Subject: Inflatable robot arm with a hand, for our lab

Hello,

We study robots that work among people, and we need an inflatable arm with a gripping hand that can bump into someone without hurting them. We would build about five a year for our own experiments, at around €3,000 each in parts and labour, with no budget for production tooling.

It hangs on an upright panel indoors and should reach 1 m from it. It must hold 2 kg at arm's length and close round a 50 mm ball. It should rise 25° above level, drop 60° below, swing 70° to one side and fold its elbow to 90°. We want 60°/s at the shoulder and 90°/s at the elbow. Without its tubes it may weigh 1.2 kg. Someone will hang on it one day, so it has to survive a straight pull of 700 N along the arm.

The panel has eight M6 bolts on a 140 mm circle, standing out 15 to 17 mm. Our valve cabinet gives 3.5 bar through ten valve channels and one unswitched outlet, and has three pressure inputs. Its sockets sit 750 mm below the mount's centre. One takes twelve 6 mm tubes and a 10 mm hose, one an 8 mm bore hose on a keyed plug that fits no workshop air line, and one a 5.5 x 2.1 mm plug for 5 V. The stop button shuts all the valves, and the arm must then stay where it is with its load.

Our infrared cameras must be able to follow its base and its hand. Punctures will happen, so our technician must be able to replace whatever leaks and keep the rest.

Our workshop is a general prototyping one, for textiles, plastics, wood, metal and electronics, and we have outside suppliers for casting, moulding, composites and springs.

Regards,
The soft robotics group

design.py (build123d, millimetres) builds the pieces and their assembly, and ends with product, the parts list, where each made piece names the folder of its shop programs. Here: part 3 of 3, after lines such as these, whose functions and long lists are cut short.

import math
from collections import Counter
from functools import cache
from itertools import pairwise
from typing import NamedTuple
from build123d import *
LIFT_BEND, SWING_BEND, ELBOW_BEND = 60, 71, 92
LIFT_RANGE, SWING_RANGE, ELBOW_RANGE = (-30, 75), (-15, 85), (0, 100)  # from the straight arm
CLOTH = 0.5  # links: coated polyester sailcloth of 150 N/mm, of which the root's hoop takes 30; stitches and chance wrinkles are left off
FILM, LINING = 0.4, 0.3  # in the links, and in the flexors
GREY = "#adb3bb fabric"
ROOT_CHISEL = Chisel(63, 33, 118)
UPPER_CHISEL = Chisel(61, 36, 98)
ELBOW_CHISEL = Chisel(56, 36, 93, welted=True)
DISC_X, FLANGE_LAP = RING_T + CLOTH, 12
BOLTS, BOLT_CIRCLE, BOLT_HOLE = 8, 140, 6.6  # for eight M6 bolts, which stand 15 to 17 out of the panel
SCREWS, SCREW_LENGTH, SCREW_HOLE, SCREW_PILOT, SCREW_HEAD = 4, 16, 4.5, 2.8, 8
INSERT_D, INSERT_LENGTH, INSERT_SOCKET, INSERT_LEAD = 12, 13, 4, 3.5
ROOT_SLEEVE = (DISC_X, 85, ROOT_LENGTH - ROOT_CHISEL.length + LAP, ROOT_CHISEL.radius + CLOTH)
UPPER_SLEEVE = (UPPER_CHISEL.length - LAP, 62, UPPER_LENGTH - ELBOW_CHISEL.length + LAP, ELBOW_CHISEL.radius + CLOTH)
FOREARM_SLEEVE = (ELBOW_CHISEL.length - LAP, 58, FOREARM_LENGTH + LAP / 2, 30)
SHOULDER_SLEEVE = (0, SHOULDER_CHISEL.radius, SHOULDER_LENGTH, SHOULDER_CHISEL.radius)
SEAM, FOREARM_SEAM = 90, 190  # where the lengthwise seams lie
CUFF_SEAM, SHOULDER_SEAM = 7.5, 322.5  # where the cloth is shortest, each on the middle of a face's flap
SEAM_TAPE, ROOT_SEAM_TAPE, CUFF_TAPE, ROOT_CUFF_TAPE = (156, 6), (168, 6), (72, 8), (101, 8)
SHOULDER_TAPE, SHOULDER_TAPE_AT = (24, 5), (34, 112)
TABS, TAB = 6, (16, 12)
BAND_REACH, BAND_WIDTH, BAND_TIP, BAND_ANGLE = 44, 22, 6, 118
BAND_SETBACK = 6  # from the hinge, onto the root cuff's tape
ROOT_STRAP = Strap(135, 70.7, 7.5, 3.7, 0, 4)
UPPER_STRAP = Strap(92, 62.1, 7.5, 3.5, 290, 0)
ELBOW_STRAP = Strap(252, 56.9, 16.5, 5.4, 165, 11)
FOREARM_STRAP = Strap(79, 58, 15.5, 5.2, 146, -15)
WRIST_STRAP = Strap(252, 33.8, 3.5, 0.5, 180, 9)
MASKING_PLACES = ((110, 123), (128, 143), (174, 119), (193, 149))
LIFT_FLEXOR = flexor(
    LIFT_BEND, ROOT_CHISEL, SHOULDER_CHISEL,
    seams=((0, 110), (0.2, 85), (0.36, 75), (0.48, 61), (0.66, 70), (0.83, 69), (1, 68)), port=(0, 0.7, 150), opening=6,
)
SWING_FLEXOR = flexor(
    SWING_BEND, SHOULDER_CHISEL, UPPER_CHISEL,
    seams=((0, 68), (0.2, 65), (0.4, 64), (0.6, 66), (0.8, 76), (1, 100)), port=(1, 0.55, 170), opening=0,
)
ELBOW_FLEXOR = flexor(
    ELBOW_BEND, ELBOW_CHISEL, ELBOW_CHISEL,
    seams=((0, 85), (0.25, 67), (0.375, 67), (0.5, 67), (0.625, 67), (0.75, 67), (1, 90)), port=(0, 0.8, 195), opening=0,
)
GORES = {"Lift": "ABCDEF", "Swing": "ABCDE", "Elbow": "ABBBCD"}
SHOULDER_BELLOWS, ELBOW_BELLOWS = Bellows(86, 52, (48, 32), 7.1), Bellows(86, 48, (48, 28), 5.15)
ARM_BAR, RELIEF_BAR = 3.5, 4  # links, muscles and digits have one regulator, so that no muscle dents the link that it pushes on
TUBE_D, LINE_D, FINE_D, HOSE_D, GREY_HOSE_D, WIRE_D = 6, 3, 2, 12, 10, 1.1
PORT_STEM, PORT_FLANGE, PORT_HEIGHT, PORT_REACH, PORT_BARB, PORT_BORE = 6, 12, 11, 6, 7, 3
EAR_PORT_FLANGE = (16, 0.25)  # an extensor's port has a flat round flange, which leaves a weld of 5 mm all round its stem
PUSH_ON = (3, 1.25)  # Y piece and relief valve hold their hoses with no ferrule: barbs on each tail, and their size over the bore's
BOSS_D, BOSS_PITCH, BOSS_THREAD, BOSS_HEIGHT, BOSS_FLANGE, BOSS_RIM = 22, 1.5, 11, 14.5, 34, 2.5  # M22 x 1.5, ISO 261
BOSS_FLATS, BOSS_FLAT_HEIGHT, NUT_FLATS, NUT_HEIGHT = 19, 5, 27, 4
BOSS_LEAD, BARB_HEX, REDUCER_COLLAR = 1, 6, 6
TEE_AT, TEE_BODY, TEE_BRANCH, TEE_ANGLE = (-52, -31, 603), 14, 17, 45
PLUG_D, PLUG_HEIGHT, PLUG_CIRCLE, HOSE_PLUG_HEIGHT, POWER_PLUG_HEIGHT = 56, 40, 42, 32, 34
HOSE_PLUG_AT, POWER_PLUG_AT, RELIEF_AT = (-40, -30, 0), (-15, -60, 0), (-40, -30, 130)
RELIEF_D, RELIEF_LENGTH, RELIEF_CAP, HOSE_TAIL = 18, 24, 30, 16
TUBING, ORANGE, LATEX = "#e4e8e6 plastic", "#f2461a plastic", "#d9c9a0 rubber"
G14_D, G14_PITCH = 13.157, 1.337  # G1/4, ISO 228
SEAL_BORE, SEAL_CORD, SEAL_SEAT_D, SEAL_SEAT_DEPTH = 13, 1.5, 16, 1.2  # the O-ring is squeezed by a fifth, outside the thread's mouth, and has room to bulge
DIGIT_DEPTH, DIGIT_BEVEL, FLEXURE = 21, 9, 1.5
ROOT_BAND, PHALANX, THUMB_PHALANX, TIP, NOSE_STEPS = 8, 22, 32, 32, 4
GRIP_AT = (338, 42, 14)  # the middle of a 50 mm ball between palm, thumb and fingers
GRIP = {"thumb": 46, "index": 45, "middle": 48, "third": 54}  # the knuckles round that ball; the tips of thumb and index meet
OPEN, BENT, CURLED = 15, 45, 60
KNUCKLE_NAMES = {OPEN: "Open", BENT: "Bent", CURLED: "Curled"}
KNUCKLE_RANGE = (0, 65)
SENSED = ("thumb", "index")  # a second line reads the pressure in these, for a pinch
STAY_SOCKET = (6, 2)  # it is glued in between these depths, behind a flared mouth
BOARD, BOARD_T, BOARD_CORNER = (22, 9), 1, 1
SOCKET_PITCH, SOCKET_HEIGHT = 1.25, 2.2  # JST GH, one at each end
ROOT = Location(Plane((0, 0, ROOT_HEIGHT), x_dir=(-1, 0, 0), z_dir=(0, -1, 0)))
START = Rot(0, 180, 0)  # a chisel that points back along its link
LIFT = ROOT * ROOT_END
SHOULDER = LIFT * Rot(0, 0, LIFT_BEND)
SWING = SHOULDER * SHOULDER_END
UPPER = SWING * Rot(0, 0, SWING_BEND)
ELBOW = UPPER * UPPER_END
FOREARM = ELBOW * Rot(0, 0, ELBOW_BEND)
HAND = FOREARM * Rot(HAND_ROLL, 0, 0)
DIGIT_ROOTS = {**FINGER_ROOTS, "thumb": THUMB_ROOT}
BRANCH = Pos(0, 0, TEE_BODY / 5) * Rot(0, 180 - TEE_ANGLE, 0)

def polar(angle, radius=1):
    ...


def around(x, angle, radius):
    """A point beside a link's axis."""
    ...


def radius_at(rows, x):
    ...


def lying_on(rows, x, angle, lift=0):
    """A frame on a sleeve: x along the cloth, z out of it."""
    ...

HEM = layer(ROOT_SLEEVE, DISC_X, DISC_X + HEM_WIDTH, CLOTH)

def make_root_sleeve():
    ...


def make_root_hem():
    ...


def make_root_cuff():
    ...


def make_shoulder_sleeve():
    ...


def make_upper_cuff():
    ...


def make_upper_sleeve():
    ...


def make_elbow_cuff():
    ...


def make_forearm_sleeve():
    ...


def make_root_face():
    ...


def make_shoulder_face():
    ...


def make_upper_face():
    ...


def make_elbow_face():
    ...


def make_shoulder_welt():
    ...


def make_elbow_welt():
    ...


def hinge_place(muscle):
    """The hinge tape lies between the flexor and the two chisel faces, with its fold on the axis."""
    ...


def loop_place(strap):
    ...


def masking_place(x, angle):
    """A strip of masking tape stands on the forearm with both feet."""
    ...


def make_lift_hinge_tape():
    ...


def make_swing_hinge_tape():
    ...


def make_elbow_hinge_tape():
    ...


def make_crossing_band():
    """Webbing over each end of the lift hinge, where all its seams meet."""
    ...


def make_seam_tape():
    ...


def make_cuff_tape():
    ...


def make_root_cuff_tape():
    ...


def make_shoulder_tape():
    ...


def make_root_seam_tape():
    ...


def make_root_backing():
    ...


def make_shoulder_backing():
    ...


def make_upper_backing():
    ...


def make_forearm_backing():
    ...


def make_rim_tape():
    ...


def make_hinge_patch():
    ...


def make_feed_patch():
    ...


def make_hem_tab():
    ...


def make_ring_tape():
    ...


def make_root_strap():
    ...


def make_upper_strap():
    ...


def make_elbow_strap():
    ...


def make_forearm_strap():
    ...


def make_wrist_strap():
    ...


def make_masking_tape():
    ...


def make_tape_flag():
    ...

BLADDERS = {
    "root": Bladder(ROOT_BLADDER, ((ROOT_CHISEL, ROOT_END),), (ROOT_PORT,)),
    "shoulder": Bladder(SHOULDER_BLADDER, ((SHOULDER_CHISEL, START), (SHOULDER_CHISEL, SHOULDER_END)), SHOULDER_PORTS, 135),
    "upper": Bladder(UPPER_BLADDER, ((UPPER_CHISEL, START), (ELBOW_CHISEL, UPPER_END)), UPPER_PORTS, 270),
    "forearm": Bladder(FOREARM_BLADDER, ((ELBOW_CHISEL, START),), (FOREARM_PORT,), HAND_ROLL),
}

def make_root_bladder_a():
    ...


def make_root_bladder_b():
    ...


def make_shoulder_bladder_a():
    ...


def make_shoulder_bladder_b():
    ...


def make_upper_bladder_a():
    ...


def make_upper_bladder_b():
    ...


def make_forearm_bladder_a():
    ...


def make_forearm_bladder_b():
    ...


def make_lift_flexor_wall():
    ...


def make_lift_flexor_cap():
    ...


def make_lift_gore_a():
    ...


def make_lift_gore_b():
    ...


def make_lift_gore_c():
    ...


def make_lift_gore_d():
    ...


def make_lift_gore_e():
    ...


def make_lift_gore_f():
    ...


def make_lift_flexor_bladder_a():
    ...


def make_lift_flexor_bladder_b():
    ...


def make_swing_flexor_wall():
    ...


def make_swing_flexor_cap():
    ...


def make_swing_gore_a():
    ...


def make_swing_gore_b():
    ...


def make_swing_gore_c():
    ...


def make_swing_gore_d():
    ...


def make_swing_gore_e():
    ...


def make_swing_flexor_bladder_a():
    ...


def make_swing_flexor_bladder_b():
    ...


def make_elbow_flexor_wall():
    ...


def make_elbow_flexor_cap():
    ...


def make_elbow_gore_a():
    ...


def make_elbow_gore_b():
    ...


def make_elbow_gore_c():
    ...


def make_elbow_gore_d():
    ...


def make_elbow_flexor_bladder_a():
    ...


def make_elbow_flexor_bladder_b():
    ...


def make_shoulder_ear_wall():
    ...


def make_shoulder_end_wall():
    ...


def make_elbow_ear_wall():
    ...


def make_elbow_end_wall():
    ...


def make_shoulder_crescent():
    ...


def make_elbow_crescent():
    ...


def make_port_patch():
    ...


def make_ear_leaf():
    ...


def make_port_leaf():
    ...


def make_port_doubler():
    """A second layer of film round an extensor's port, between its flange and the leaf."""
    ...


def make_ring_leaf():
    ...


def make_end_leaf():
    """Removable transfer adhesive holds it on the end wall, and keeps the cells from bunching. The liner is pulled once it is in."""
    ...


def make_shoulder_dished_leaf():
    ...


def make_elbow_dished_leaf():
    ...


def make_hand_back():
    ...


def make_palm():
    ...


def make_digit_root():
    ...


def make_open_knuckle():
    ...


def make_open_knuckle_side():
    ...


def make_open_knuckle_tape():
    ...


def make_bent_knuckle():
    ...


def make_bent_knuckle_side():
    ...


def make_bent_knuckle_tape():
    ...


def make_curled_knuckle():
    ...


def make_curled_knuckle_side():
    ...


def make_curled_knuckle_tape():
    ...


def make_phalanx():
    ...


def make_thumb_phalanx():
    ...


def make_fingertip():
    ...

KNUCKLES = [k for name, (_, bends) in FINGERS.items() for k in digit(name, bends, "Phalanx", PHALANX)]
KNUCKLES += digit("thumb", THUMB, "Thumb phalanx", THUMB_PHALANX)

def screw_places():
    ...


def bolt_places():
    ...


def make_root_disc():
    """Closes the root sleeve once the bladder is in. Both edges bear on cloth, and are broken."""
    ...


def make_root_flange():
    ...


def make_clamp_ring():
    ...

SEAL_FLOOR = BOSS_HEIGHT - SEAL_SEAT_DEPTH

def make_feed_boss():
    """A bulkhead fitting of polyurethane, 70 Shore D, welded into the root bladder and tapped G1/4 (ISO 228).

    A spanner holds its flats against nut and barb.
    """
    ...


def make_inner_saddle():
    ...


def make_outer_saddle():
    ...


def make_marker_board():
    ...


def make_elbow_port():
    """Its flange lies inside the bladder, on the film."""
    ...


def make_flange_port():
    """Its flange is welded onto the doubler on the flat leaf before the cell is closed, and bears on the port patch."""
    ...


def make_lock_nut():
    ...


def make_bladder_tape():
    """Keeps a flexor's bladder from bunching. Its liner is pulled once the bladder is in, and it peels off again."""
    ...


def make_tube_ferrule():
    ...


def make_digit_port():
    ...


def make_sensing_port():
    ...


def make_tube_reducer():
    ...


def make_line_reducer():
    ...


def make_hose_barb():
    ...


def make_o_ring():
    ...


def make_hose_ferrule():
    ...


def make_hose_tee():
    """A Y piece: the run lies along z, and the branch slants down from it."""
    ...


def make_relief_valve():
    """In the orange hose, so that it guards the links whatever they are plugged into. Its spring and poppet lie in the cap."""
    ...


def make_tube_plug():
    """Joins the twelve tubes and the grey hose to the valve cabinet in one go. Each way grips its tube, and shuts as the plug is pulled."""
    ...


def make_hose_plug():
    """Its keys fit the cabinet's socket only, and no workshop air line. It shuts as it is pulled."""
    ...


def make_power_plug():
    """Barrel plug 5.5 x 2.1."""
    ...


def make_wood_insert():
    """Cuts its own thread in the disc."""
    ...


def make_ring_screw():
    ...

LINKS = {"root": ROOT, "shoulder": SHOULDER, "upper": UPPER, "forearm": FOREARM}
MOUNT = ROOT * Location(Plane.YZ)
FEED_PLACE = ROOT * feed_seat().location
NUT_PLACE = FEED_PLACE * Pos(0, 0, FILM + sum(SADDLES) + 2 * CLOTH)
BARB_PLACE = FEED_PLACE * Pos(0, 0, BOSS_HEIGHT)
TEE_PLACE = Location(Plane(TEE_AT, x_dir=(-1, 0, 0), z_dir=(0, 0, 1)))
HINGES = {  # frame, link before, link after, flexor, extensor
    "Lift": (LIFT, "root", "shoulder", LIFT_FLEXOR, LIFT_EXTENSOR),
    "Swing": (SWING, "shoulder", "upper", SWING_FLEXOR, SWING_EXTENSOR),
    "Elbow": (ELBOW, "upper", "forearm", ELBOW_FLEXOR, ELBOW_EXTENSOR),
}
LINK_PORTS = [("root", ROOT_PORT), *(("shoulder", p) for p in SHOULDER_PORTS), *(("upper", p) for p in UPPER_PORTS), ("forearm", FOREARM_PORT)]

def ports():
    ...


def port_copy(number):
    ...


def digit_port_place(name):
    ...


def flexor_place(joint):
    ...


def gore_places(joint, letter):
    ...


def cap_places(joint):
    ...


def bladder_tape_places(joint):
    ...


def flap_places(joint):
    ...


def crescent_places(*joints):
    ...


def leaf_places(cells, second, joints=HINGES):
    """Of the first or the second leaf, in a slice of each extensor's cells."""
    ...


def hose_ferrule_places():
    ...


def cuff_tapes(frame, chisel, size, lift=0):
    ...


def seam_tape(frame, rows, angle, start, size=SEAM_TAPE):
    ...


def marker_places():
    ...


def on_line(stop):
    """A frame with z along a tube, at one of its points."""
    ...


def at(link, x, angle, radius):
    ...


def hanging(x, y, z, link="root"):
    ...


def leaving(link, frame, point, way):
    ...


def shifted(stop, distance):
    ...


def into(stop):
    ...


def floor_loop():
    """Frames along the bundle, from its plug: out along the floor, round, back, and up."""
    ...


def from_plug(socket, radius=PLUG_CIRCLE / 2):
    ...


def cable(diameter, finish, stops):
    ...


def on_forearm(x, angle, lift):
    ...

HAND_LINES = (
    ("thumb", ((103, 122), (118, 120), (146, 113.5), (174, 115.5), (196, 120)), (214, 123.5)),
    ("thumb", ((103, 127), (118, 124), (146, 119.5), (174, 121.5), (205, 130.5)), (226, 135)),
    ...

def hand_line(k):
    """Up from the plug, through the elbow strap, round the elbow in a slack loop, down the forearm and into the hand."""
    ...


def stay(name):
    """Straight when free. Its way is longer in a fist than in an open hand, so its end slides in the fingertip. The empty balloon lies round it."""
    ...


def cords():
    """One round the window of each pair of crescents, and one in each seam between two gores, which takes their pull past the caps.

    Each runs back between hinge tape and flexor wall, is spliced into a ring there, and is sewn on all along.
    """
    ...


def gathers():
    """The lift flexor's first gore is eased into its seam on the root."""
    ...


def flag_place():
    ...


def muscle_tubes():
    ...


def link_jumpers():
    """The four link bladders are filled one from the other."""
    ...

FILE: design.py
def hoses():
    top = leaving("root", BARB_PLACE, (0, 0, BARB_HEX + 1), (0, 0, 1))
    run = [leaving("root", TEE_PLACE, (0, 0, side * TEE_BODY / 2), (0, 0, -1)) for side in (1, -1)]
    branch = leaving("root", TEE_PLACE * BRANCH, (0, 0, TEE_BRANCH), (0, 0, 1))
    relief = [leaving("root", Pos(RELIEF_AT), (0, 0, side * RELIEF_LENGTH / 2), (0, 0, -1)) for side in (1, -1)]
    coupling = leaving("root", Pos(HOSE_PLUG_AT), (0, 0, HOSE_PLUG_HEIGHT), (0, 0, -1))
    return [
        cable(HOSE_D, ORANGE, [top, shifted(top, 20), run[0]]),
        cable(HOSE_D, ORANGE, [run[1], shifted(run[1], 14), hanging(-50, -32, 478), hanging(-43, -30, 300), shifted(relief[0], -HOSE_TAIL), relief[0]]),
        cable(HOSE_D, ORANGE, [relief[1], coupling]),
        cable(GREY_HOSE_D, "#4d4a50 rubber", [branch, shifted(branch, 14), hanging(-114, -26, 539), hanging(-152, -28, 512), hanging(-246, -34, 436),
            hanging(-290, -56, 270), *map(into, from_plug(0, 0)[::-1])]),
    ]


def from_socket(marker, end, pole):
    return leaving("forearm" if marker == 1 else "root", marker_places()[marker], (end * BOARD[0] / 2, pole * SOCKET_PITCH / 2, BOARD_T + SOCKET_HEIGHT), (end, 0, 0))


# The supply's leads, by marker and pole: how each hangs down from the root. The second pair lies in a black sleeve beside the hose
LEAD_COLOURS = {1: "#8c2a2a plastic", -1: "#18181a plastic"}
LEAD_SLEEVE, LEAD_SLEEVE_D = ((-61, -45, 625), (-73, -45, 590), (-66, -45, 551)), 4
LEADS = {
    (0, 1): ((-16, -68, 682), (-4, -62, 625), (-5, -60, 564), (-9, -60, 464), (-14, -58, 330)),
    (0, -1): ((-18, -68, 682), (-2, -57, 618), (-27, -50, 554), (-25, -50, 442), (-22, -54, 330)),
    (2, 1): ((-30, -33, 660), *((x, y - 0.6, z) for x, y, z in LEAD_SLEEVE), (-41, -45, 483), (-32, -45, 395), (-52, -45, 350), (-30, -52, 200)),
    (2, -1): ((-30, -31.5, 658.5), *((x, y + 0.6, z) for x, y, z in LEAD_SLEEVE), (-52, -43, 490), (-56, -45, 448), (-78, -45, 410), (-44, -50, 330)),
}
# The pair from marker to marker: x, angle, and height over the cloth (on the upper arm, radius)
ROOT_WIRE = ((27, 81.5, 3.5), (34, 76, 2), (36, 50, 1.6), (50, 33, 1.6), (76, 22, 1.6), (110, 16, 1.2), (135, 15, 1.4), (160, 15, 6))
UPPER_WIRE = ((66, 278, 66), (92, 282, 64), (170, 268, 61), (226, 262, 59.5), (252, 262, 61.5), (296, 266, 60))
FOREARM_WIRE = ((40, 270, 3), (74, 272, 9.5), (104, 266, 2.5), (130, 274, 1.5), (152, 304, 1.5), (185, 345, 1.2), (228, 15, 1.5), (250, 30, 6))
WRIST_WIRE = ((263, 60, 5.5), (264, 88, 5.5), (263, 116, 5.5), (263, 143, 5.5))


def supply_lead(marker, pole):
    plug = leaving("root", Pos(POWER_PLUG_AT), (pole, marker - 1, POWER_PLUG_HEIGHT), (0, 0, -1))
    return cable(WIRE_D, LEAD_COLOURS[pole], [from_socket(marker, -1, pole), *(hanging(*point) for point in LEADS[marker, pole]), plug])


def marker_wire(pole):
    """One of two wires side by side, slack across each joint."""
    stops = [from_socket(0, 1, pole)]
    for x, angle, lift in ROOT_WIRE:
        stops.append(at("root", x + pole * 0.8 * (angle > 20), angle + pole * 0.7 * (angle < 20), radius_at(ROOT_SLEEVE, x) + lift))
    stops += [hanging(-180 + pole, -24, 590), hanging(-205 + pole, -34, 505), hanging(-255 + pole, -52, 515)]
    stops += [at("upper", x, angle + pole * 0.8, radius) for x, angle, radius in UPPER_WIRE]
    stops.append(leaving("upper", ELBOW, (4 - pole * 0.6, -4 + pole * 0.6, -62), (1, 1, 0)))
    stops += [on_forearm(x, angle + pole * 1.2, lift) for x, angle, lift in FOREARM_WIRE]
    stops += [on_forearm(x - pole * 0.8, angle, lift) for x, angle, lift in WRIST_WIRE]
    stops += [on_forearm(268.5 - pole * 0.8, 153 + 2 * pole, 5), on_forearm(274 + pole * 0.6, 144, 4.5), into(from_socket(1, 1, pole))]
    return cable(WIRE_D, "#b0246e plastic", stops)


def wires():
    sleeving = cable(LEAD_SLEEVE_D, LEAD_COLOURS[-1], [hanging(*point) for point in LEAD_SLEEVE])
    return [*(supply_lead(*lead) for lead in LEADS), *map(marker_wire, LEAD_COLOURS), sleeving]


def cables():
    found = [cable(TUBE_D, TUBING, stops) for stops in muscle_tubes() + link_jumpers()] + hoses() + wires()
    for k in range(len(HAND_LINES)):
        line = hand_line(k)
        found += [cable(TUBE_D, TUBING, line.tube), cable(LINE_D, TUBING, line.line), cable(FINE_D, TUBING, line.fine)]
    return found + cords() + gathers() + [each for name in DIGIT_ROOTS for each in stay(name)]


# ---------------------------------------------------------------- lists


def made(names, material, finish, **more):
    return {name: {"folder": name.lower().replace(" ", "_"), "material": material, "finish": finish, **more} for name in names}


def bought(name, material, finish, grams, **more):
    return {"bought": name, "material": material, "finish": finish, "grams": grams, **more}


def thread(male, diameter, pitch, start, end):
    return {"male": male, "d": diameter, "pitch": pitch, "from": [0, 0, start], "to": [0, 0, end]}


def halves(owners):
    return [f"{owner} bladder {half}" for owner in owners for half in "AB"]


def copies(name, first, last):
    return [f"{name}-{k}" for k in range(first, last + 1)]


def numbered(seen, *names):
    """The next copy of each of these pieces."""
    found = []
    for name in names:
        seen[name] += 1
        found.append(f"{name}-{seen[name]}")
    return found


def listed(vector):
    return [round(value, 4) for value in vector]


def port_mouth(number):
    return ports()[number].place * Pos(PORT_REACH + PORT_BARB / 2, 0, PORT_HEIGHT)


def flow(bar, start, end, bore):
    return {"of": "air", "bar": bar, "in": listed(start.position), "out": listed(end.position), "bore": bore}


def put(names, frame, way, travel=400):
    """One step for each copy; it comes from a direction in a frame."""
    direction = (frame * Pos(way)).position - frame.position
    return [{"put": [name], "from": listed(direction.normalized()), "travel": travel} for name in names]


def group(name, first, steps):
    return {"group": name, "steps": [{"put": [first]}, *steps]}


def bladder_group(name, frame, side_b, more=()):
    """The ports go through their holes from inside and are welded to the open half. Then the two flanges are welded, film on film, in a flat frame."""
    steps = [step for k, port in enumerate(ports()) if port.bladder == f"{name} bladder A-1" for step in put([port_copy(k)], port.place, (0, 0, -1), 30)]
    return group(f"{name} bladder", f"{name} bladder A-1", [*more, *steps, *put([f"{name} bladder B-1"], frame, side_b, 150)])


def hinge(name, on, moves, frame, bend, limits, fold):
    return {"name": name, "type": "hinge", "on": on, "moves": moves, "at": listed(frame.position), "axis": listed(frame.z_axis.direction),
            "range": [limit - bend for limit in limits], "flexes": fold}


if __name__ == "__main__":
    lift_band = LIFT * Pos(-BAND_SETBACK, 0, 0) * Rot(0, 0, BAND_ANGLE)
    shoulder_face, elbow_cuff, elbow_face = make_shoulder_face(), make_elbow_cuff(), make_elbow_face()
    seam, cuff_tape, root_cuff_tape = make_seam_tape(), make_cuff_tape(), make_root_cuff_tape()
    rim_tape, hinge_patch, bladder_tape = make_rim_tape(), make_hinge_patch(), make_bladder_tape()
    hem_tab, crossing_band, masking = make_hem_tab(), make_crossing_band(), make_masking_tape()
    shoulder_welt, elbow_welt, elbow_gore = make_shoulder_welt(), make_elbow_welt(), make_elbow_gore_b()
    lift_cap, swing_cap, elbow_cap = make_lift_flexor_cap(), make_swing_flexor_cap(), make_elbow_flexor_cap()
    shoulder_crescent, elbow_crescent, ear_patch = make_shoulder_crescent(), make_elbow_crescent(), make_port_patch()
    ear_leaf, port_leaf, ring_leaf, end_leaf = make_ear_leaf(), make_port_leaf(), make_ring_leaf(), make_end_leaf()
    ear_wall, end_wall = make_shoulder_ear_wall(), make_shoulder_end_wall()
    shoulder_leaf, elbow_leaf, port_doubler = make_shoulder_dished_leaf(), make_elbow_dished_leaf(), make_port_doubler()
    insert, screw, board = make_wood_insert(), make_ring_screw(), make_marker_board()
    elbow_port, flange_port, plain_port, sensing_port = make_elbow_port(), make_flange_port(), make_digit_port(), make_sensing_port()
    tube_ferrule, hose_ferrule, tube_reducer, line_reducer = make_tube_ferrule(), make_hose_ferrule(), make_tube_reducer(), make_line_reducer()
    open_knuckle, bent_knuckle, curled_knuckle = make_open_knuckle(), make_bent_knuckle(), make_curled_knuckle()
    open_side, bent_side, curled_side = make_open_knuckle_side(), make_bent_knuckle_side(), make_curled_knuckle_side()
    open_tape, bent_tape, curled_tape = make_open_knuckle_tape(), make_bent_knuckle_tape(), make_curled_knuckle_tape()
    root_band, finger_phalanx, tip = make_digit_root(), make_phalanx(), make_fingertip()
    halfway = {bend: [k.frame * Rot(0, 0, bend / 2) for k in KNUCKLES if k.bend == bend] for bend in KNUCKLE_NAMES}
    beyond = {piece: [k.frame * Rot(0, 0, k.bend) for k in KNUCKLES if k.piece == piece] for piece in ("Phalanx", "Thumb phalanx", "Fingertip")}
    cuffs = ((UPPER * START, UPPER_CHISEL), (ELBOW, ELBOW_CHISEL), (FOREARM * START, ELBOW_CHISEL))
    lines = [hand_line(k) for k in range(len(HAND_LINES))]
    assembly = Compound(children=[
        MOUNT * make_clamp_ring(),  # Clamp ring-1
        ROOT * make_root_flange(),  # Root flange-1
        MOUNT * Pos(0, 0, DISC_X) * make_root_disc(),  # Root disc-1
        *[MOUNT * place * Pos(0, 0, DISC_X) * Rot(180, 0, 0) * insert for place in bolt_places()],  # Wood insert
        *[MOUNT * place * Rot(180, 0, 0) * screw for place in screw_places()],  # Ring screw
        ROOT * make_root_sleeve(),  # Root sleeve-1
        ROOT * make_root_hem(),  # Root hem-1
        *[ROOT * lying_on(HEM, TAB[0] / 2 + 1, SEAM + 360 * k / TABS) * hem_tab for k in range(TABS)],  # Hem tab
        ROOT * make_ring_tape(),  # Ring tape-1
        LIFT * make_root_cuff(),  # Root cuff-1
        LIFT * make_root_face(),  # Root face-1
        SHOULDER * make_shoulder_sleeve(),  # Shoulder sleeve-1
        SHOULDER * START * shoulder_face,  # Shoulder face-1
        SWING * shoulder_face,  # Shoulder face-2
        UPPER * START * make_upper_face(),  # Upper face-1
        UPPER * START * make_upper_cuff(),  # Upper cuff-1
        UPPER * make_upper_sleeve(),  # Upper sleeve-1
        ELBOW * elbow_cuff,  # Elbow cuff-1
        ELBOW * elbow_face,  # Elbow face-1
        FOREARM * START * elbow_face,  # Elbow face-2
        FOREARM * START * elbow_cuff,  # Elbow cuff-2

        FOREARM * make_forearm_sleeve(),  # Forearm sleeve-1
        *[end * shoulder_welt for end in (SHOULDER * START, SWING)],  # Shoulder welt
        *[end * elbow_welt for end in (ELBOW, FOREARM * START)],  # Elbow welt
        seam_tape(ROOT, ROOT_SLEEVE, SEAM, ROOT_SLEEVE[2] - ROOT_SEAM_TAPE[0], ROOT_SEAM_TAPE) * make_root_seam_tape(),  # Root seam tape-1
        seam_tape(UPPER, UPPER_SLEEVE, SEAM, UPPER_SLEEVE[0] + 1) * seam,  # Seam tape-1
        seam_tape(FOREARM, FOREARM_SLEEVE, FOREARM_SEAM, ELBOW_CHISEL.length) * seam,  # Seam tape-2
        *[LIFT * Rot(turn, 0, 0) * rim_tape for turn in (0, 180)],  # Rim tape
        *[LIFT * Rot(turn, 0, 0) * hinge_patch for turn in (0, 180)],  # Hinge patch
        *[place * root_cuff_tape for place in cuff_tapes(LIFT, ROOT_CHISEL, ROOT_CUFF_TAPE, CLOTH)],  # Root cuff tape
        *[place * cuff_tape for end, chisel in cuffs for place in cuff_tapes(end, chisel, CUFF_TAPE)],  # Cuff tape
        SHOULDER * lying_on(SHOULDER_SLEEVE, *SHOULDER_TAPE_AT) * make_shoulder_tape(),  # Shoulder tape-1
        ROOT * make_root_backing(),  # Root backing-1
        ROOT * make_feed_patch(),  # Feed patch-1
        SHOULDER * make_shoulder_backing(),  # Shoulder backing-1
        UPPER * make_upper_backing(),  # Upper backing-1
        FOREARM * make_forearm_backing(),  # Forearm backing-1
        LIFT * hinge_place(LIFT_FLEXOR) * make_lift_hinge_tape(),  # Lift hinge tape-1
        SWING * hinge_place(SWING_FLEXOR) * make_swing_hinge_tape(),  # Swing hinge tape-1
        ELBOW * hinge_place(ELBOW_FLEXOR) * make_elbow_hinge_tape(),  # Elbow hinge tape-1
        *[lift_band * Rot(turn, 0, 0) * Pos(0, 0, ROOT_CHISEL.radius + 2 * CLOTH) * crossing_band for turn in (0, 180)],  # Crossing band
        ROOT * make_root_bladder_a(),  # Root bladder A-1
        ROOT * make_root_bladder_b(),  # Root bladder B-1
        SHOULDER * make_shoulder_bladder_a(),  # Shoulder bladder A-1
        SHOULDER * make_shoulder_bladder_b(),  # Shoulder bladder B-1
        UPPER * make_upper_bladder_a(),  # Upper bladder A-1
        UPPER * make_upper_bladder_b(),  # Upper bladder B-1
        FOREARM * make_forearm_bladder_a(),  # Forearm bladder A-1
        FOREARM * make_forearm_bladder_b(),  # Forearm bladder B-1
        flexor_place("Lift") * make_lift_flexor_wall(),  # Lift flexor wall-1
        gore_places("Lift", "A")[0] * make_lift_gore_a(),  # Lift gore A-1
        gore_places("Lift", "B")[0] * make_lift_gore_b(),  # Lift gore B-1
        gore_places("Lift", "C")[0] * make_lift_gore_c(),  # Lift gore C-1
        gore_places("Lift", "D")[0] * make_lift_gore_d(),  # Lift gore D-1
        gore_places("Lift", "E")[0] * make_lift_gore_e(),  # Lift gore E-1
        gore_places("Lift", "F")[0] * make_lift_gore_f(),  # Lift gore F-1
        *[place * lift_cap for place in cap_places("Lift")],  # Lift flexor cap
        flexor_place("Lift") * make_lift_flexor_bladder_a(),  # Lift flexor bladder A-1
        flexor_place("Lift") * make_lift_flexor_bladder_b(),  # Lift flexor bladder B-1
        flexor_place("Swing") * make_swing_flexor_wall(),  # Swing flexor wall-1
        gore_places("Swing", "A")[0] * make_swing_gore_a(),  # Swing gore A-1
        gore_places("Swing", "B")[0] * make_swing_gore_b(),  # Swing gore B-1
        gore_places("Swing", "C")[0] * make_swing_gore_c(),  # Swing gore C-1
        gore_places("Swing", "D")[0] * make_swing_gore_d(),  # Swing gore D-1
        gore_places("Swing", "E")[0] * make_swing_gore_e(),  # Swing gore E-1
        *[place * swing_cap for place in cap_places("Swing")],  # Swing flexor cap
        flexor_place("Swing") * make_swing_flexor_bladder_a(),  # Swing flexor bladder A-1
        flexor_place("Swing") * make_swing_flexor_bladder_b(),  # Swing flexor bladder B-1
        flexor_place("Elbow") * make_elbow_flexor_wall(),  # Elbow flexor wall-1
        gore_places("Elbow", "A")[0] * make_elbow_gore_a(),  # Elbow gore A-1
        *[place * elbow_gore for place in gore_places("Elbow", "B")],  # Elbow gore B
        gore_places("Elbow", "C")[0] * make_elbow_gore_c(),  # Elbow gore C-1
        gore_places("Elbow", "D")[0] * make_elbow_gore_d(),  # Elbow gore D-1
        *[place * elbow_cap for place in cap_places("Elbow")],  # Elbow flexor cap
        flexor_place("Elbow") * make_elbow_flexor_bladder_a(),  # Elbow flexor bladder A-1
        flexor_place("Elbow") * make_elbow_flexor_bladder_b(),  # Elbow flexor bladder B-1
        *[flap_places(joint)[0] * ear_wall for joint in ("Lift", "Swing")],  # Shoulder ear wall
        *[flap_places(joint)[-1] * end_wall for joint in ("Lift", "Swing")],  # Shoulder end wall
        flap_places("Elbow")[0] * make_elbow_ear_wall(),  # Elbow ear wall-1
        flap_places("Elbow")[-1] * make_elbow_end_wall(),  # Elbow end wall-1
        *[place * shoulder_crescent for place in crescent_places("Lift", "Swing")],  # Shoulder crescent
        *[place * elbow_crescent for place in crescent_places("Elbow")],  # Elbow crescent
        *[flap_places(joint)[0] * ear_patch for joint in HINGES],  # Port patch
        *[place * ear_leaf for place in leaf_places(slice(1), False)],  # Ear leaf
        *[place * port_leaf for place in leaf_places(slice(1), True)],  # Port leaf
        *[port.place * port_doubler for port in ports() if port.piece == "Flange port"],  # Port doubler
        *[place * shoulder_leaf for place in leaf_places(slice(1, None), False, ("Lift", "Swing"))],  # Shoulder dished leaf
        *[place * elbow_leaf for place in leaf_places(slice(1, None), False, ("Elbow",))],  # Elbow dished leaf
        *[place * ring_leaf for place in leaf_places(slice(1, -1), True)],  # Ring leaf
        *[place * end_leaf for place in leaf_places(slice(-1, None), True)],  # End leaf
        *[place * bladder_tape for joint in HINGES for place in bladder_tape_places(joint)],  # Bladder tape
        HAND * make_hand_back(),  # Hand back-1
        HAND * make_palm(),  # Palm-1
        *[HAND * root * root_band for root in DIGIT_ROOTS.values()],  # Digit root
        *[place * open_knuckle for place in halfway[OPEN]],  # Open knuckle
        *[place * Rot(0, turn, 0) * open_side for place in halfway[OPEN] for turn in (0, 180)],  # Open knuckle side
        *[place * open_tape for place in halfway[OPEN]],  # Open knuckle tape
        *[place * bent_knuckle for place in halfway[BENT]],  # Bent knuckle
        *[place * Rot(0, turn, 0) * bent_side for place in halfway[BENT] for turn in (0, 180)],  # Bent knuckle side
        *[place * bent_tape for place in halfway[BENT]],  # Bent knuckle tape
        *[place * curled_knuckle for place in halfway[CURLED]],  # Curled knuckle
        *[place * Rot(0, turn, 0) * curled_side for place in halfway[CURLED] for turn in (0, 180)],  # Curled knuckle side
        *[place * curled_tape for place in halfway[CURLED]],  # Curled knuckle tape
        *[place * finger_phalanx for place in beyond["Phalanx"]],  # Phalanx
        beyond["Thumb phalanx"][0] * make_thumb_phalanx(),  # Thumb phalanx-1
        *[place * tip for place in beyond["Fingertip"]],  # Fingertip
        ROOT * loop_place(ROOT_STRAP) * make_root_strap(),  # Root strap-1
        UPPER * loop_place(UPPER_STRAP) * make_upper_strap(),  # Upper strap-1
        UPPER * loop_place(ELBOW_STRAP) * make_elbow_strap(),  # Elbow strap-1
        FOREARM * loop_place(FOREARM_STRAP) * make_forearm_strap(),  # Forearm strap-1
        FOREARM * loop_place(WRIST_STRAP) * make_wrist_strap(),  # Wrist strap-1
        *[FOREARM * masking_place(*place) * masking for place in MASKING_PLACES],  # Masking tape
        flag_place() * make_tape_flag(),  # Tape flag-1
        *[port.place * elbow_port for port in ports() if port.piece == "Elbow port"],  # Elbow port
        *[port.place * flange_port for port in ports() if port.piece == "Flange port"],  # Flange port
        *[port.place * Pos(PORT_REACH + 0.5, 0, PORT_HEIGHT) * Rot(0, 90, 0) * tube_ferrule for port in ports()],  # Tube ferrule
        *[digit_port_place(name) * plain_port for name in DIGIT_ROOTS if name not in SENSED],  # Digit port
        *[digit_port_place(name) * sensing_port for name in DIGIT_ROOTS if name in SENSED],  # Sensing port
        *[on_line(line.reducer) * tube_reducer for line in lines],  # Tube reducer
        *[on_line(line.fitting) * line_reducer for line in lines],  # Line reducer
        FEED_PLACE * make_feed_boss(),  # Feed boss-1
        FEED_PLACE * Pos(0, 0, FILM) * make_inner_saddle(),  # Inner saddle-1
        NUT_PLACE * Rot(180, 0, 0) * make_outer_saddle(),  # Outer saddle-1
        NUT_PLACE * make_lock_nut(),  # Lock nut-1
        FEED_PLACE * Pos(0, 0, BOSS_HEIGHT - SEAL_SEAT_DEPTH / 2) * make_o_ring(),  # O-ring-1
        BARB_PLACE * make_hose_barb(),  # Hose barb-1
        *[place * hose_ferrule for place in hose_ferrule_places()],  # Hose ferrule
        TEE_PLACE * make_hose_tee(),  # Hose tee-1
        Pos(RELIEF_AT) * make_relief_valve(),  # Relief valve-1
        *[place * board for place in marker_places()],  # Marker board
        floor_loop()[0] * Pos(0, 0, -PLUG_HEIGHT) * make_tube_plug(),  # Tube plug-1
        Pos(HOSE_PLUG_AT) * make_hose_plug(),  # Hose plug-1
        Pos(POWER_PLUG_AT) * make_power_plug(),  # Power plug-1
    ])

    cloth = [
        "Root flange", "Root sleeve", "Root hem", "Hem tab", "Root cuff", "Root face", "Shoulder sleeve", "Shoulder face", "Shoulder welt",
        "Upper face", "Upper cuff", "Upper sleeve", "Elbow cuff", "Elbow face", "Elbow welt", "Forearm sleeve",
        "Root seam tape", "Seam tape", "Root cuff tape", "Cuff tape", "Shoulder tape", "Ring tape", "Rim tape", "Hinge patch", "Feed patch", "Port patch",
        "Root backing", "Shoulder backing", "Upper backing", "Forearm backing", "Hand back", "Palm", "Digit root", "Phalanx", "Thumb phalanx", "Fingertip",
    ]
    folding = [f"{name} knuckle{part}" for name in KNUCKLE_NAMES.values() for part in ("", " side", " tape")]
    folding += [f"{size} {part}" for size in ("Shoulder", "Elbow") for part in ("crescent", "ear wall", "end wall")]
    folding += [f"{joint} {part}" for joint in HINGES for part in ("hinge tape", "flexor wall", "flexor cap", *(f"gore {letter}" for letter in GORES[joint]))]
    leaves = ["Ear leaf", "Port leaf", "Port doubler", "Shoulder dished leaf", "Elbow dished leaf", "Ring leaf", "End leaf"]
    webbing = ["Crossing band", "Root strap", "Upper strap", "Elbow strap", "Forearm strap", "Wrist strap"]
    pieces = {
        **made(cloth, "fabric", GREY),
        **made(folding, "fabric", GREY, flexible=True),
        **made(halves([*(f"{joint} flexor" for joint in HINGES), *map(str.title, LINKS)]) + leaves, "fabric", "#c9cdd1 fabric", flexible=True),
        **made(webbing, "fabric", "#ecedea fabric"),
        **made(["Masking tape", "Tape flag"], "card", "#e2dab8 card"),
        **made(["Root disc"], "plywood", "plywood"),
        **made(["Clamp ring"], "aluminium 5052-H32", "aluminium"),
        **made(["Feed boss"], "TPU", "grey plastic",
            threads=[thread(False, G14_D, G14_PITCH, SEAL_FLOOR, -BOSS_RIM), thread(True, BOSS_D, BOSS_PITCH, BOSS_HEIGHT, BOSS_HEIGHT - BOSS_THREAD)]),
        **made(["Inner saddle", "Outer saddle"], "PETG", "grey plastic"),
        **made(["Marker board"], "FR4", "white plastic"),
        "Ring screw": {"bought": f"WOOD 4x{SCREW_LENGTH}"},
        "Wood insert": bought("self-tapping insert nut M6, 12 x 13, flush, zinc", "zinc alloy", "zinc", 1.8,
            threads=[thread(False, 6, 1, -INSERT_LENGTH, -INSERT_SOCKET), thread(True, INSERT_D, -INSERT_LEAD, 0, -INSERT_LENGTH)]),
        "Hose barb": bought("hose barb fitting G1/4, hose 8 mm, straight, brass", "brass", "brass", 22.6,
            threads=[thread(True, G14_D, G14_PITCH, -G14_PITCH, -8)]),
        "Lock nut": bought(f"bulkhead lock nut M{BOSS_D} x {BOSS_PITCH}, {NUT_FLATS} across flats, brass", "brass", "nickel", 9,
            threads=[thread(False, BOSS_D, BOSS_PITCH, 0, NUT_HEIGHT)]),
        "O-ring": {"bought": f"ORING {SEAL_BORE}x{SEAL_CORD}", "material": "rubber NBR"},
        "Hose ferrule": bought("crimp ferrule for hose 12 x 8, stainless", "stainless steel 304", "stainless steel", 2.2),
        "Tube ferrule": bought("crimp ferrule for tube 6 x 4, stainless", "stainless steel 304", "stainless steel", 0.4),
        "Hose tee": bought(f"barbed Y piece for push-on hose 8-6-8 mm, {PUSH_ON[0]} barbs a tail, acetal, 10 bar", "acetal (POM)", "#9a9a9c plastic", 5),
        "Relief valve": bought(f"in-line relief valve, set to {RELIEF_BAR} bar, {PUSH_ON[0]} barbs a tail for push-on hose 8 mm, acetal", "acetal (POM)", "black plastic", 15),
        "Elbow port": bought("weld-in elbow port, barb for tube 6 x 4, polyurethane, 8 bar", "TPU", TUBING, 0.7),
        "Flange port": bought(f"weld-on elbow port with flat round flange {EAR_PORT_FLANGE[0]} x {EAR_PORT_FLANGE[1]} mm, barb for tube 6 x 4, polyurethane, 8 bar", "TPU", TUBING, 0.5),
        "Digit port": bought("weld-in elbow port, socket for tube 6 mm, barb for tube 2 x 1.3, polyurethane, 8 bar", "TPU", TUBING, 0.3),
        "Sensing port": bought("weld-in Y port, socket for tube 6 mm, two barbs for tube 2 x 1.3, polyurethane, 8 bar", "TPU", TUBING, 0.3),
        "Bladder tape": bought("double-sided cloth tape, removable, 20 x 24", "fabric", "white fabric", 0.1),
        "Tube reducer": bought("barbed reducer, tube 6 x 4 to 3 x 2, nylon", "PA6", TUBING, 0.3),
        "Line reducer": bought("barbed reducer, tube 3 x 2 to 2 x 1.3, nylon", "PA6", "#35353a plastic", 0.1),
        "Tube plug": bought("multi-tube plug, 12 x 6 mm and 1 x 10 mm, push-in, keyed, self-sealing, 10 bar", "acetal (POM)", "black plastic", 110),
        "Hose plug": bought("keyed non-interchangeable coupling plug, self-sealing, hose 8 mm, steel", "mild steel", "zinc steel", 26),
        "Power plug": bought("barrel plug 5.5 x 2.1, 5 V 1 A", "ABS", "black plastic", 4),
    }

    maskings = copies("Masking tape", 1, len(MASKING_PLACES))
    reducers = copies("Tube reducer", 1, len(lines)) + copies("Line reducer", 1, len(lines))
    bodies = {
        "root": ["Clamp ring-1", "Root disc-1", "Root sleeve-1"],
        "shoulder": ["Shoulder sleeve-1", *copies("Shoulder face", 1, 2), *copies("Shoulder welt", 1, 2), "Shoulder tape-1", "Shoulder backing-1", "Swing hinge tape-1"],
        "upper": [
            "Upper face-1", "Upper cuff-1", "Upper sleeve-1", "Elbow cuff-1", "Elbow face-1", "Elbow welt-1", "Seam tape-1", *copies("Cuff tape", 1, 4),
            "Upper backing-1", "Upper strap-1", "Elbow strap-1", "Elbow hinge tape-1",
        ],
        "forearm": [
            "Elbow face-2", "Elbow welt-2", "Elbow cuff-2", "Forearm sleeve-1", "Seam tape-2", *copies("Cuff tape", 5, 6), "Forearm backing-1",
            "Forearm strap-1", "Wrist strap-1", "Hand back-1", "Palm-1", "Marker board-2", "Tape flag-1", *maskings, *reducers,
        ],
    }
    seams = {  # each piece, and what is sewn to it
        "Root sleeve-1": ["Root flange-1", "Root hem-1", "Root cuff-1", "Root seam tape-1", "Root backing-1", "Feed patch-1"],
        "Root seam tape-1": ["Root strap-1"],
        "Root hem-1": copies("Hem tab", 1, TABS),
        "Root cuff-1": ["Root face-1", "Ring tape-1", *copies("Rim tape", 1, 2), *copies("Hinge patch", 1, 2)],
        "Root cuff tape-1": ["Hinge patch-1", "Crossing band-1"],
        "Root cuff tape-2": ["Hinge patch-2", "Crossing band-2"],
        "Shoulder sleeve-1": [*copies("Shoulder face", 1, 2), "Shoulder tape-1", "Shoulder backing-1"],
        "Shoulder welt-1": ["Shoulder sleeve-1", "Shoulder face-1"],
        "Shoulder welt-2": ["Shoulder sleeve-1", "Shoulder face-2"],
        "Upper cuff-1": ["Upper face-1", *copies("Cuff tape", 1, 2)],
        "Upper sleeve-1": ["Upper cuff-1", "Elbow cuff-1", "Seam tape-1", "Upper backing-1", "Upper strap-1", "Elbow strap-1"],
        "Elbow cuff-1": ["Elbow face-1", *copies("Cuff tape", 3, 4)],
        "Elbow welt-1": ["Elbow cuff-1", "Elbow face-1"],
        "Elbow welt-2": ["Elbow cuff-2", "Elbow face-2"],
        "Elbow cuff-2": ["Elbow face-2", *copies("Cuff tape", 5, 6)],
        "Forearm sleeve-1": ["Elbow cuff-2", "Seam tape-2", "Forearm backing-1", "Hand back-1", "Palm-1", "Forearm strap-1", "Wrist strap-1"],
        "Hand back-1": ["Palm-1"],
    }
    joins = [[piece, other, "sew"] for piece, others in seams.items() for other in others]
    joins += [[tape, "Forearm sleeve-1", "glue"] for tape in maskings]
    joins += [["Marker board-1", "Root sleeve-1", "glue"], ["Marker board-2", "Hand back-1", "glue"], ["Marker board-3", "Root sleeve-1", "glue"]]
    joins.append(["Feed boss-1", "Root bladder A-1", "weld"])
    for link in LINKS:  # a bladder lies loose in its cover, and only its ports place it
        bladder = [f"{half}-1" for half in halves([link.title()])]
        bodies[link] += bladder
        joins.append([*bladder, "weld"])
    ferrules = copies("Tube ferrule", 1, len(ports()))
    for k, port in enumerate(ports()):
        bodies[port.link] += [port_copy(k), ferrules[k]]
        joins.append([port_copy(k), port.bladder, "weld"])

    # The torques are the weaker muscle's. They fade in the last part of a bend, where the filled chisel faces swell against each other,
    # so swing and elbow go through the last degrees of their ranges only when they are pushed.
    arm = {  # faces on both sides of the hinge, bend as drawn, range, rated and peak N m, degrees a second
        "Lift": ("Root face-1", "Shoulder face-1", LIFT_BEND, LIFT_RANGE, 28, 34, 60),
        "Swing": ("Shoulder face-2", "Upper face-1", SWING_BEND, SWING_RANGE, 20, 30, 60),
        "Elbow": ("Elbow face-1", "Elbow face-2", ELBOW_BEND, ELBOW_RANGE, 13, 27, 90),
    }
    ahead, behind, outward, beneath = (1, 0, 0), (-1, 0, 0), (0, 0, 1), (0, 0, -1)
    joints, drives, slings, seen = [], [], [], Counter()
    order = [group("disc", "Root disc-1", put(copies("Wood insert", 1, BOLTS), MOUNT, beneath, 30))]
    for link, frame in LINKS.items():
        boss = put(["Feed boss-1"], FEED_PLACE, beneath, 40) + put(["Inner saddle-1"], FEED_PLACE, outward, 40) if link == "root" else ()
        order.append(bladder_group(link.title(), frame, around(0, BLADDERS[link].crown, -1), boss))
    for joint, (before, after, bend, limits, rated, peak, speed) in arm.items():
        frame, on, moves, ball, bellows = HINGES[joint]
        size, flaps, outside = "Elbow" if bellows.bellows == ELBOW_BELLOWS else "Shoulder", flap_places(joint), polar(ball.first + ball.gap / 2)
        tape, wall, dome, dish = numbered(seen, f"{joint} hinge tape", f"{joint} flexor wall", *halves([f"{joint} flexor"]))
        gores = numbered(seen, *(f"{joint} gore {letter}" for letter in GORES[joint]))
        caps, tapes = (numbered(seen, name, name) for name in (f"{joint} flexor cap", "Bladder tape"))
        panels = numbered(seen, f"{size} ear wall", *[f"{size} crescent"] * 2 * bellows.pairs, f"{size} end wall")
        cover, doubler, port = numbered(seen, "Port patch", "Port doubler", "Flange port")
        films = numbered(seen, "Ear leaf", "Port leaf", *([f"{size} dished leaf", "Ring leaf"] * bellows.pairs)[:-1], "End leaf")
        joints.append(hinge(joint.lower(), on, moves, frame, bend, limits, dish))
        drives.append({"joint": joint.lower(), "by": [dish, after], "rated": rated, "peak": peak, "speed": speed})
        sewn = [(piece, face) for face, own in ((before, panels[0]), (after, panels[-1])) for piece in (tape, wall, own)]
        sewn += [(wall, tape), *pairwise([wall, *gores, wall]), *((cap, piece) for cap in caps for piece in (wall, *gores))]
        sewn += [*pairwise(panels), *((cover, piece) for piece in panels[:2])]
        joins += [[*pair, "sew"] for pair in sewn] + [[*pair, "weld"] for pair in ((dome, dish), *pairwise(films), (films[1], doubler))]
        joins += [[sticker, piece, "glue"] for sticker in tapes for piece in (wall, dish)] + [[films[-1], panels[-1], "glue"]]
        for row in (gores, panels, films, caps, tapes, [dome, wall]):
            bodies[on] += row[: len(row) // 2]
            bodies[moves] += row[len(row) // 2 :]
        bodies[on] += [dish, cover, doubler]
        middle = panels[bellows.pairs - 1 : bellows.pairs + 3] + films[bellows.pairs : bellows.pairs + 2]
        slings += [[piece, on, moves] for piece in (tape, wall, dome, dish, *caps, *gores, *middle)]
        order.append(bladder_group(f"{joint} flexor", frame, -outside))
        order[-1]["steps"] += [step for sticker, place in zip(tapes, bladder_tape_places(joint)) for step in put([sticker], place, beneath, 20)]
        rings = [group(f"{joint} ring {k + 1}", films[2 * k + 1], put([films[2 * k + 2]], flap, (0, 1, 0), 40)) for k, flap in enumerate(flaps[:-1])]
        rings[0]["steps"] += put([doubler, port], flaps[0], (0, 1, 0), 40)
        order += [
            *rings,
            group(f"{joint} extensor bladder", films[0], put([*(f"@{ring['group']}" for ring in rings), films[-1]], flaps[1], (0, 1, 0), 40)),
            group(f"{joint} gores", gores[0], [
                *(step for piece, (share, _) in zip(gores[1:], ball.seams[2:]) for step in put([piece], flexor_place(joint), polar(share * ball.gap), 100)),
                *put(caps[:1], frame, outward, 40), *put(caps[1:], frame, beneath, 40),
            ]),
            group(f"{joint} bellows", panels[0], put(panels[1:], flaps[1], (0, 1, 0), 40)),
            # Hinge tape and muscles are sewn onto the chisel faces while these lie open
            group(joint, tape, [
                *put([wall], frame, outside, 150), *put([before], frame, behind, 150), *put([after], LINKS[moves], ahead, 150),
                *put([f"@{joint} gores"], frame, outside, 200), *put([f"@{joint} bellows"], frame, polar(bellows.middle), 200),
            ]),
        ]

    # Each digit is one chamber, so its knuckles share the stroke, and it wraps round what it meets
    digits = []
    for name, root in DIGIT_ROOTS.items():
        last, port = numbered(seen, "Digit root", "Sensing port" if name in SENSED else "Digit port")
        bodies["forearm"] += [last, port]
        joins += [[last, port, "weld"], [last, "Palm-1" if name == "thumb" else "Hand back-1", "sew"]]
        order.append(group(name, last, put([port], digit_port_place(name), outward, 40)))
        digits += put([f"@{name}"], HAND * root, ahead, 60)
        for k in (k for k in KNUCKLES if k.name.startswith(name)):
            kind = f"{KNUCKLE_NAMES[k.bend]} knuckle"
            piece, pleat, tape, *sides = numbered(seen, k.piece, kind, f"{kind} tape", f"{kind} side", f"{kind} side")
            bodies[k.on] += [pleat, tape, *sides]
            bodies[k.name] = [piece]
            joins += [[part, other, "sew"] for part in (pleat, tape, *sides) for other in (piece, last)] + [[side, pleat, "sew"] for side in sides]
            slings += [[part, k.on, k.name] for part in (pleat, *sides)]
            joints.append(hinge(k.name, k.on, k.name, k.frame, k.bend, KNUCKLE_RANGE, tape))
            # Closing at 3.5 bar, bent to 45 and to 30 degrees, less the balloon's 0.3 bar and the stay's 0.2 N m, which opens it.
            drives.append({"joint": k.name, "by": [tape, piece], "rated": 0.7, "peak": 0.9, "speed": 100})
            if k.on != "forearm":
                drives[-1]["with"] = k.on
            order[-1]["steps"] += put([tape, *sides, pleat], k.frame, ahead, 60) + put([piece], k.frame * Rot(0, 0, k.bend), ahead, 60)
            last = piece

    order += [
        group("hand", "Hand back-1", put(["Palm-1"], HAND, (0, 1, 0), 100) + digits),
        group("forearm", "Forearm sleeve-1", [
            *put(["Forearm backing-1", "Elbow cuff-2", "Elbow welt-2"], FOREARM, behind),
            *put(["Seam tape-2"], FOREARM, around(0, FOREARM_SEAM, 1)),
            *put(["Cuff tape-5"], FOREARM, outward),
            *put(["Cuff tape-6"], FOREARM, beneath),
            *put(["Forearm strap-1", "Wrist strap-1", "@hand"], FOREARM, ahead),
        ]),
        group("upper arm", "Upper sleeve-1", [
            *put(["Upper backing-1", "Upper cuff-1"], UPPER, behind),
            *put(["Elbow cuff-1", "Elbow welt-1"], UPPER, ahead),
            *put(["Seam tape-1", "Cuff tape-1", "Cuff tape-3"], UPPER, outward),
            *put(["Cuff tape-2", "Cuff tape-4"], UPPER, beneath),
            *put(["Upper strap-1", "Elbow strap-1"], UPPER, ahead),
        ]),
        group("shoulder", "Shoulder sleeve-1", [
            *put(["Shoulder backing-1"], SHOULDER, around(0, SHOULDER_SEAM, 1)),
            *put(["Shoulder tape-1"], SHOULDER, around(0, SHOULDER_TAPE_AT[1], 1)),
            *put(["Shoulder welt-1"], SHOULDER, behind), *put(["Shoulder welt-2"], SHOULDER, ahead),
        ]),
        {"put": ["Root sleeve-1"]},
        *put(["Root backing-1", "Feed patch-1"], ROOT, behind),
        *put(["Root hem-1", "Root cuff-1", "Ring tape-1"], ROOT, ahead),
        *put(["Root flange-1"], ROOT, behind),
        *(step for k in range(TABS) for step in put([f"Hem tab-{k + 1}"], ROOT, around(0, SEAM + 360 * k / TABS, 1))),
        *put(["Rim tape-1"], ROOT, (0, 1, 0)), *put(["Rim tape-2"], ROOT, (0, -1, 0)),
        *put(["Root seam tape-1", "Hinge patch-1", "Root cuff tape-1"], ROOT, outward), *put(["Hinge patch-2", "Root cuff tape-2"], ROOT, beneath),
        *put(["Root strap-1"], ROOT, ahead),
    ]
    # The flaps of a link's second face are sewn over the arm of the machine, which goes in between that face's lip and the welt: they open to 90 mm across
    for (joint, (frame, _, moves, *_)), limb in zip(HINGES.items(), ("@shoulder", "@upper arm", "@forearm")):
        order += put([f"@{joint}"], frame, ahead) + put([limb], LINKS[moves], ahead, 600)
    order += put(["Crossing band-1"], LIFT, outward) + put(["Crossing band-2"], LIFT, beneath)
    # Each bladder is rolled up and threaded in between the lips, and its ports are brought out. Then the lips are sewn together from outside, clear of it
    muscles = [f"{joint} {kind}" for joint in HINGES for kind in ("flexor", "extensor")]
    order += [{"put": [f"@{name} bladder"], "in_place": "threaded"} for name in (*muscles, "Shoulder", "Upper", "Forearm")]
    order += [step for k, joint in enumerate(HINGES, 1) for step in put([f"Port patch-{k}"], flap_places(joint)[0], (0, 1, 0), 20)]
    # The root's bladder goes in through the flange's opening, and the disc is buttoned in edgewise after it
    order += put(["@Root bladder", "@disc", "Clamp ring-1", *copies("Ring screw", 1, SCREWS)], ROOT, behind)
    order += put(["Outer saddle-1", "Lock nut-1", "O-ring-1", "Hose barb-1", "Hose ferrule-1"], FEED_PLACE, outward, 60)
    order += [step for ferrule, port in zip(ferrules, ports()) for step in put([ferrule], port.place, ahead, 12)]
    order += put(reducers, FOREARM, around(0, FOREARM_STRAP.toward, 1), 100)
    order += [step for tape, place in zip(maskings, MASKING_PLACES) for step in put([tape], FOREARM * masking_place(*place), outward, 40)]
    order.append({"put": ["Tape flag-1"], "in_place": "wound"})
    order += [step for k, place in enumerate(marker_places(), 1) for step in put([f"Marker board-{k}"], place, outward, 40)]
    order += put(["Hose tee-1", "Relief valve-1", "Hose plug-1", "Tube plug-1", "Power plug-1"], Location(), (0, -1, 0), 150)
    order += put(["Hose ferrule-2"], Location(), outward, 20)

    flows = [flow(ARM_BAR, BARB_PLACE * Pos(0, 0, 26), port_mouth(0), 2.5)]
    flows += [flow(ARM_BAR, port_mouth(k), port_mouth(k + 1), 2.5) for k in (1, 3)]
    for k, port in list(enumerate(ports()))[len(LINK_PORTS) - 1 :]:
        flows.append(flow(ARM_BAR, port_mouth(k), port.place * Pos(0, 0, -6 if port.piece == "Elbow port" else 2), 2.5))
    for k in KNUCKLES:
        if k.piece == "Fingertip":
            far_end = k.frame * Rot(0, 0, k.bend) * Pos(TIP / 2, -DIGIT_DEPTH / 2, 0)
            flows.append(flow(ARM_BAR, digit_port_place(k.name.split()[0]) * Pos(0, 0, -STAY_SOCKET[0] - 1), far_end, 1.2))
    opened = {k.name: KNUCKLE_RANGE[0] + 3 - k.bend for k in KNUCKLES}
    gripping = {k.name: GRIP[k.name.split()[0]] - k.bend for k in KNUCKLES}
    product = {
        "name": "Inflatable arm with hand",
        "yearly": 5,
        "pieces": pieces,
        "bodies": bodies,
        "joins": joins,
        "joints": joints,
        "slings": slings,
        "drives": drives,
        "tools": [{"on": "Palm-1", "at": listed((HAND * Pos(GRIP_AT)).position), "payload_kg": 2}],
        # Supplies, all from the valve cabinet, which is left out. Each channel has a fill valve, a vent valve and a pressure sensor.
        # 3.5 bar, six channels: 6 x 4 tubes to the muscles. Both muscles of a pair keep some pressure, which holds their hinge tape taut.
        # 3.5 bar from the same regulator, through a check valve: the orange hose to the link bladders, with the arm's own relief valve in it.
        # The grey hose leads back to their sensor, and no muscle is filled until it reads full pressure.
        # 3.5 bar, four channels: a line to each digit. Two more lines bring the pressure in thumb and index back to their sensors.
        # 5 V, 55 mA, from a short-circuit-proof adapter: red and black wires to each of the root's two markers, and the magenta pair on to the wrist's.
        # All valves are shut without power. The stop button cuts that power, so the air stays where it is: the arm holds its place and the
        # hand its load, until a valve on the cabinet lets them down slowly. No brakes and no encoders.
        "cables": cables(),
        "order": order,
        "show": [
            {"move": {"swing": -35, "elbow": -65, **opened}, "seconds": 1.5},
            {"move": gripping, "seconds": 0.8},
            {"move": {"lift": -60, "swing": -20, "elbow": -20}, "seconds": 1.6},
            {"move": opened, "seconds": 0.7},
            {"move": {"lift": 0, "swing": 0, "elbow": 0, **dict.fromkeys(opened, 0)}, "seconds": 1.6},
        ],
        "stands": False,
        "mounted": ["Clamp ring-1"],
        "spec": {
            "grams": 900 + sum(pieces[plug]["grams"] for plug in ("Tube plug", "Hose plug", "Power plug")),
            "volts": 5,
            "flows": flows,
            "loads": [{"on": "Forearm sleeve-1", "newtons": 700, "way": listed(FOREARM.x_axis.direction)}],  # a person's weight, as a straight pull
            "mates": [["Clamp ring-1", f"PCD {BOLT_CIRCLE}"]],
        },
    }
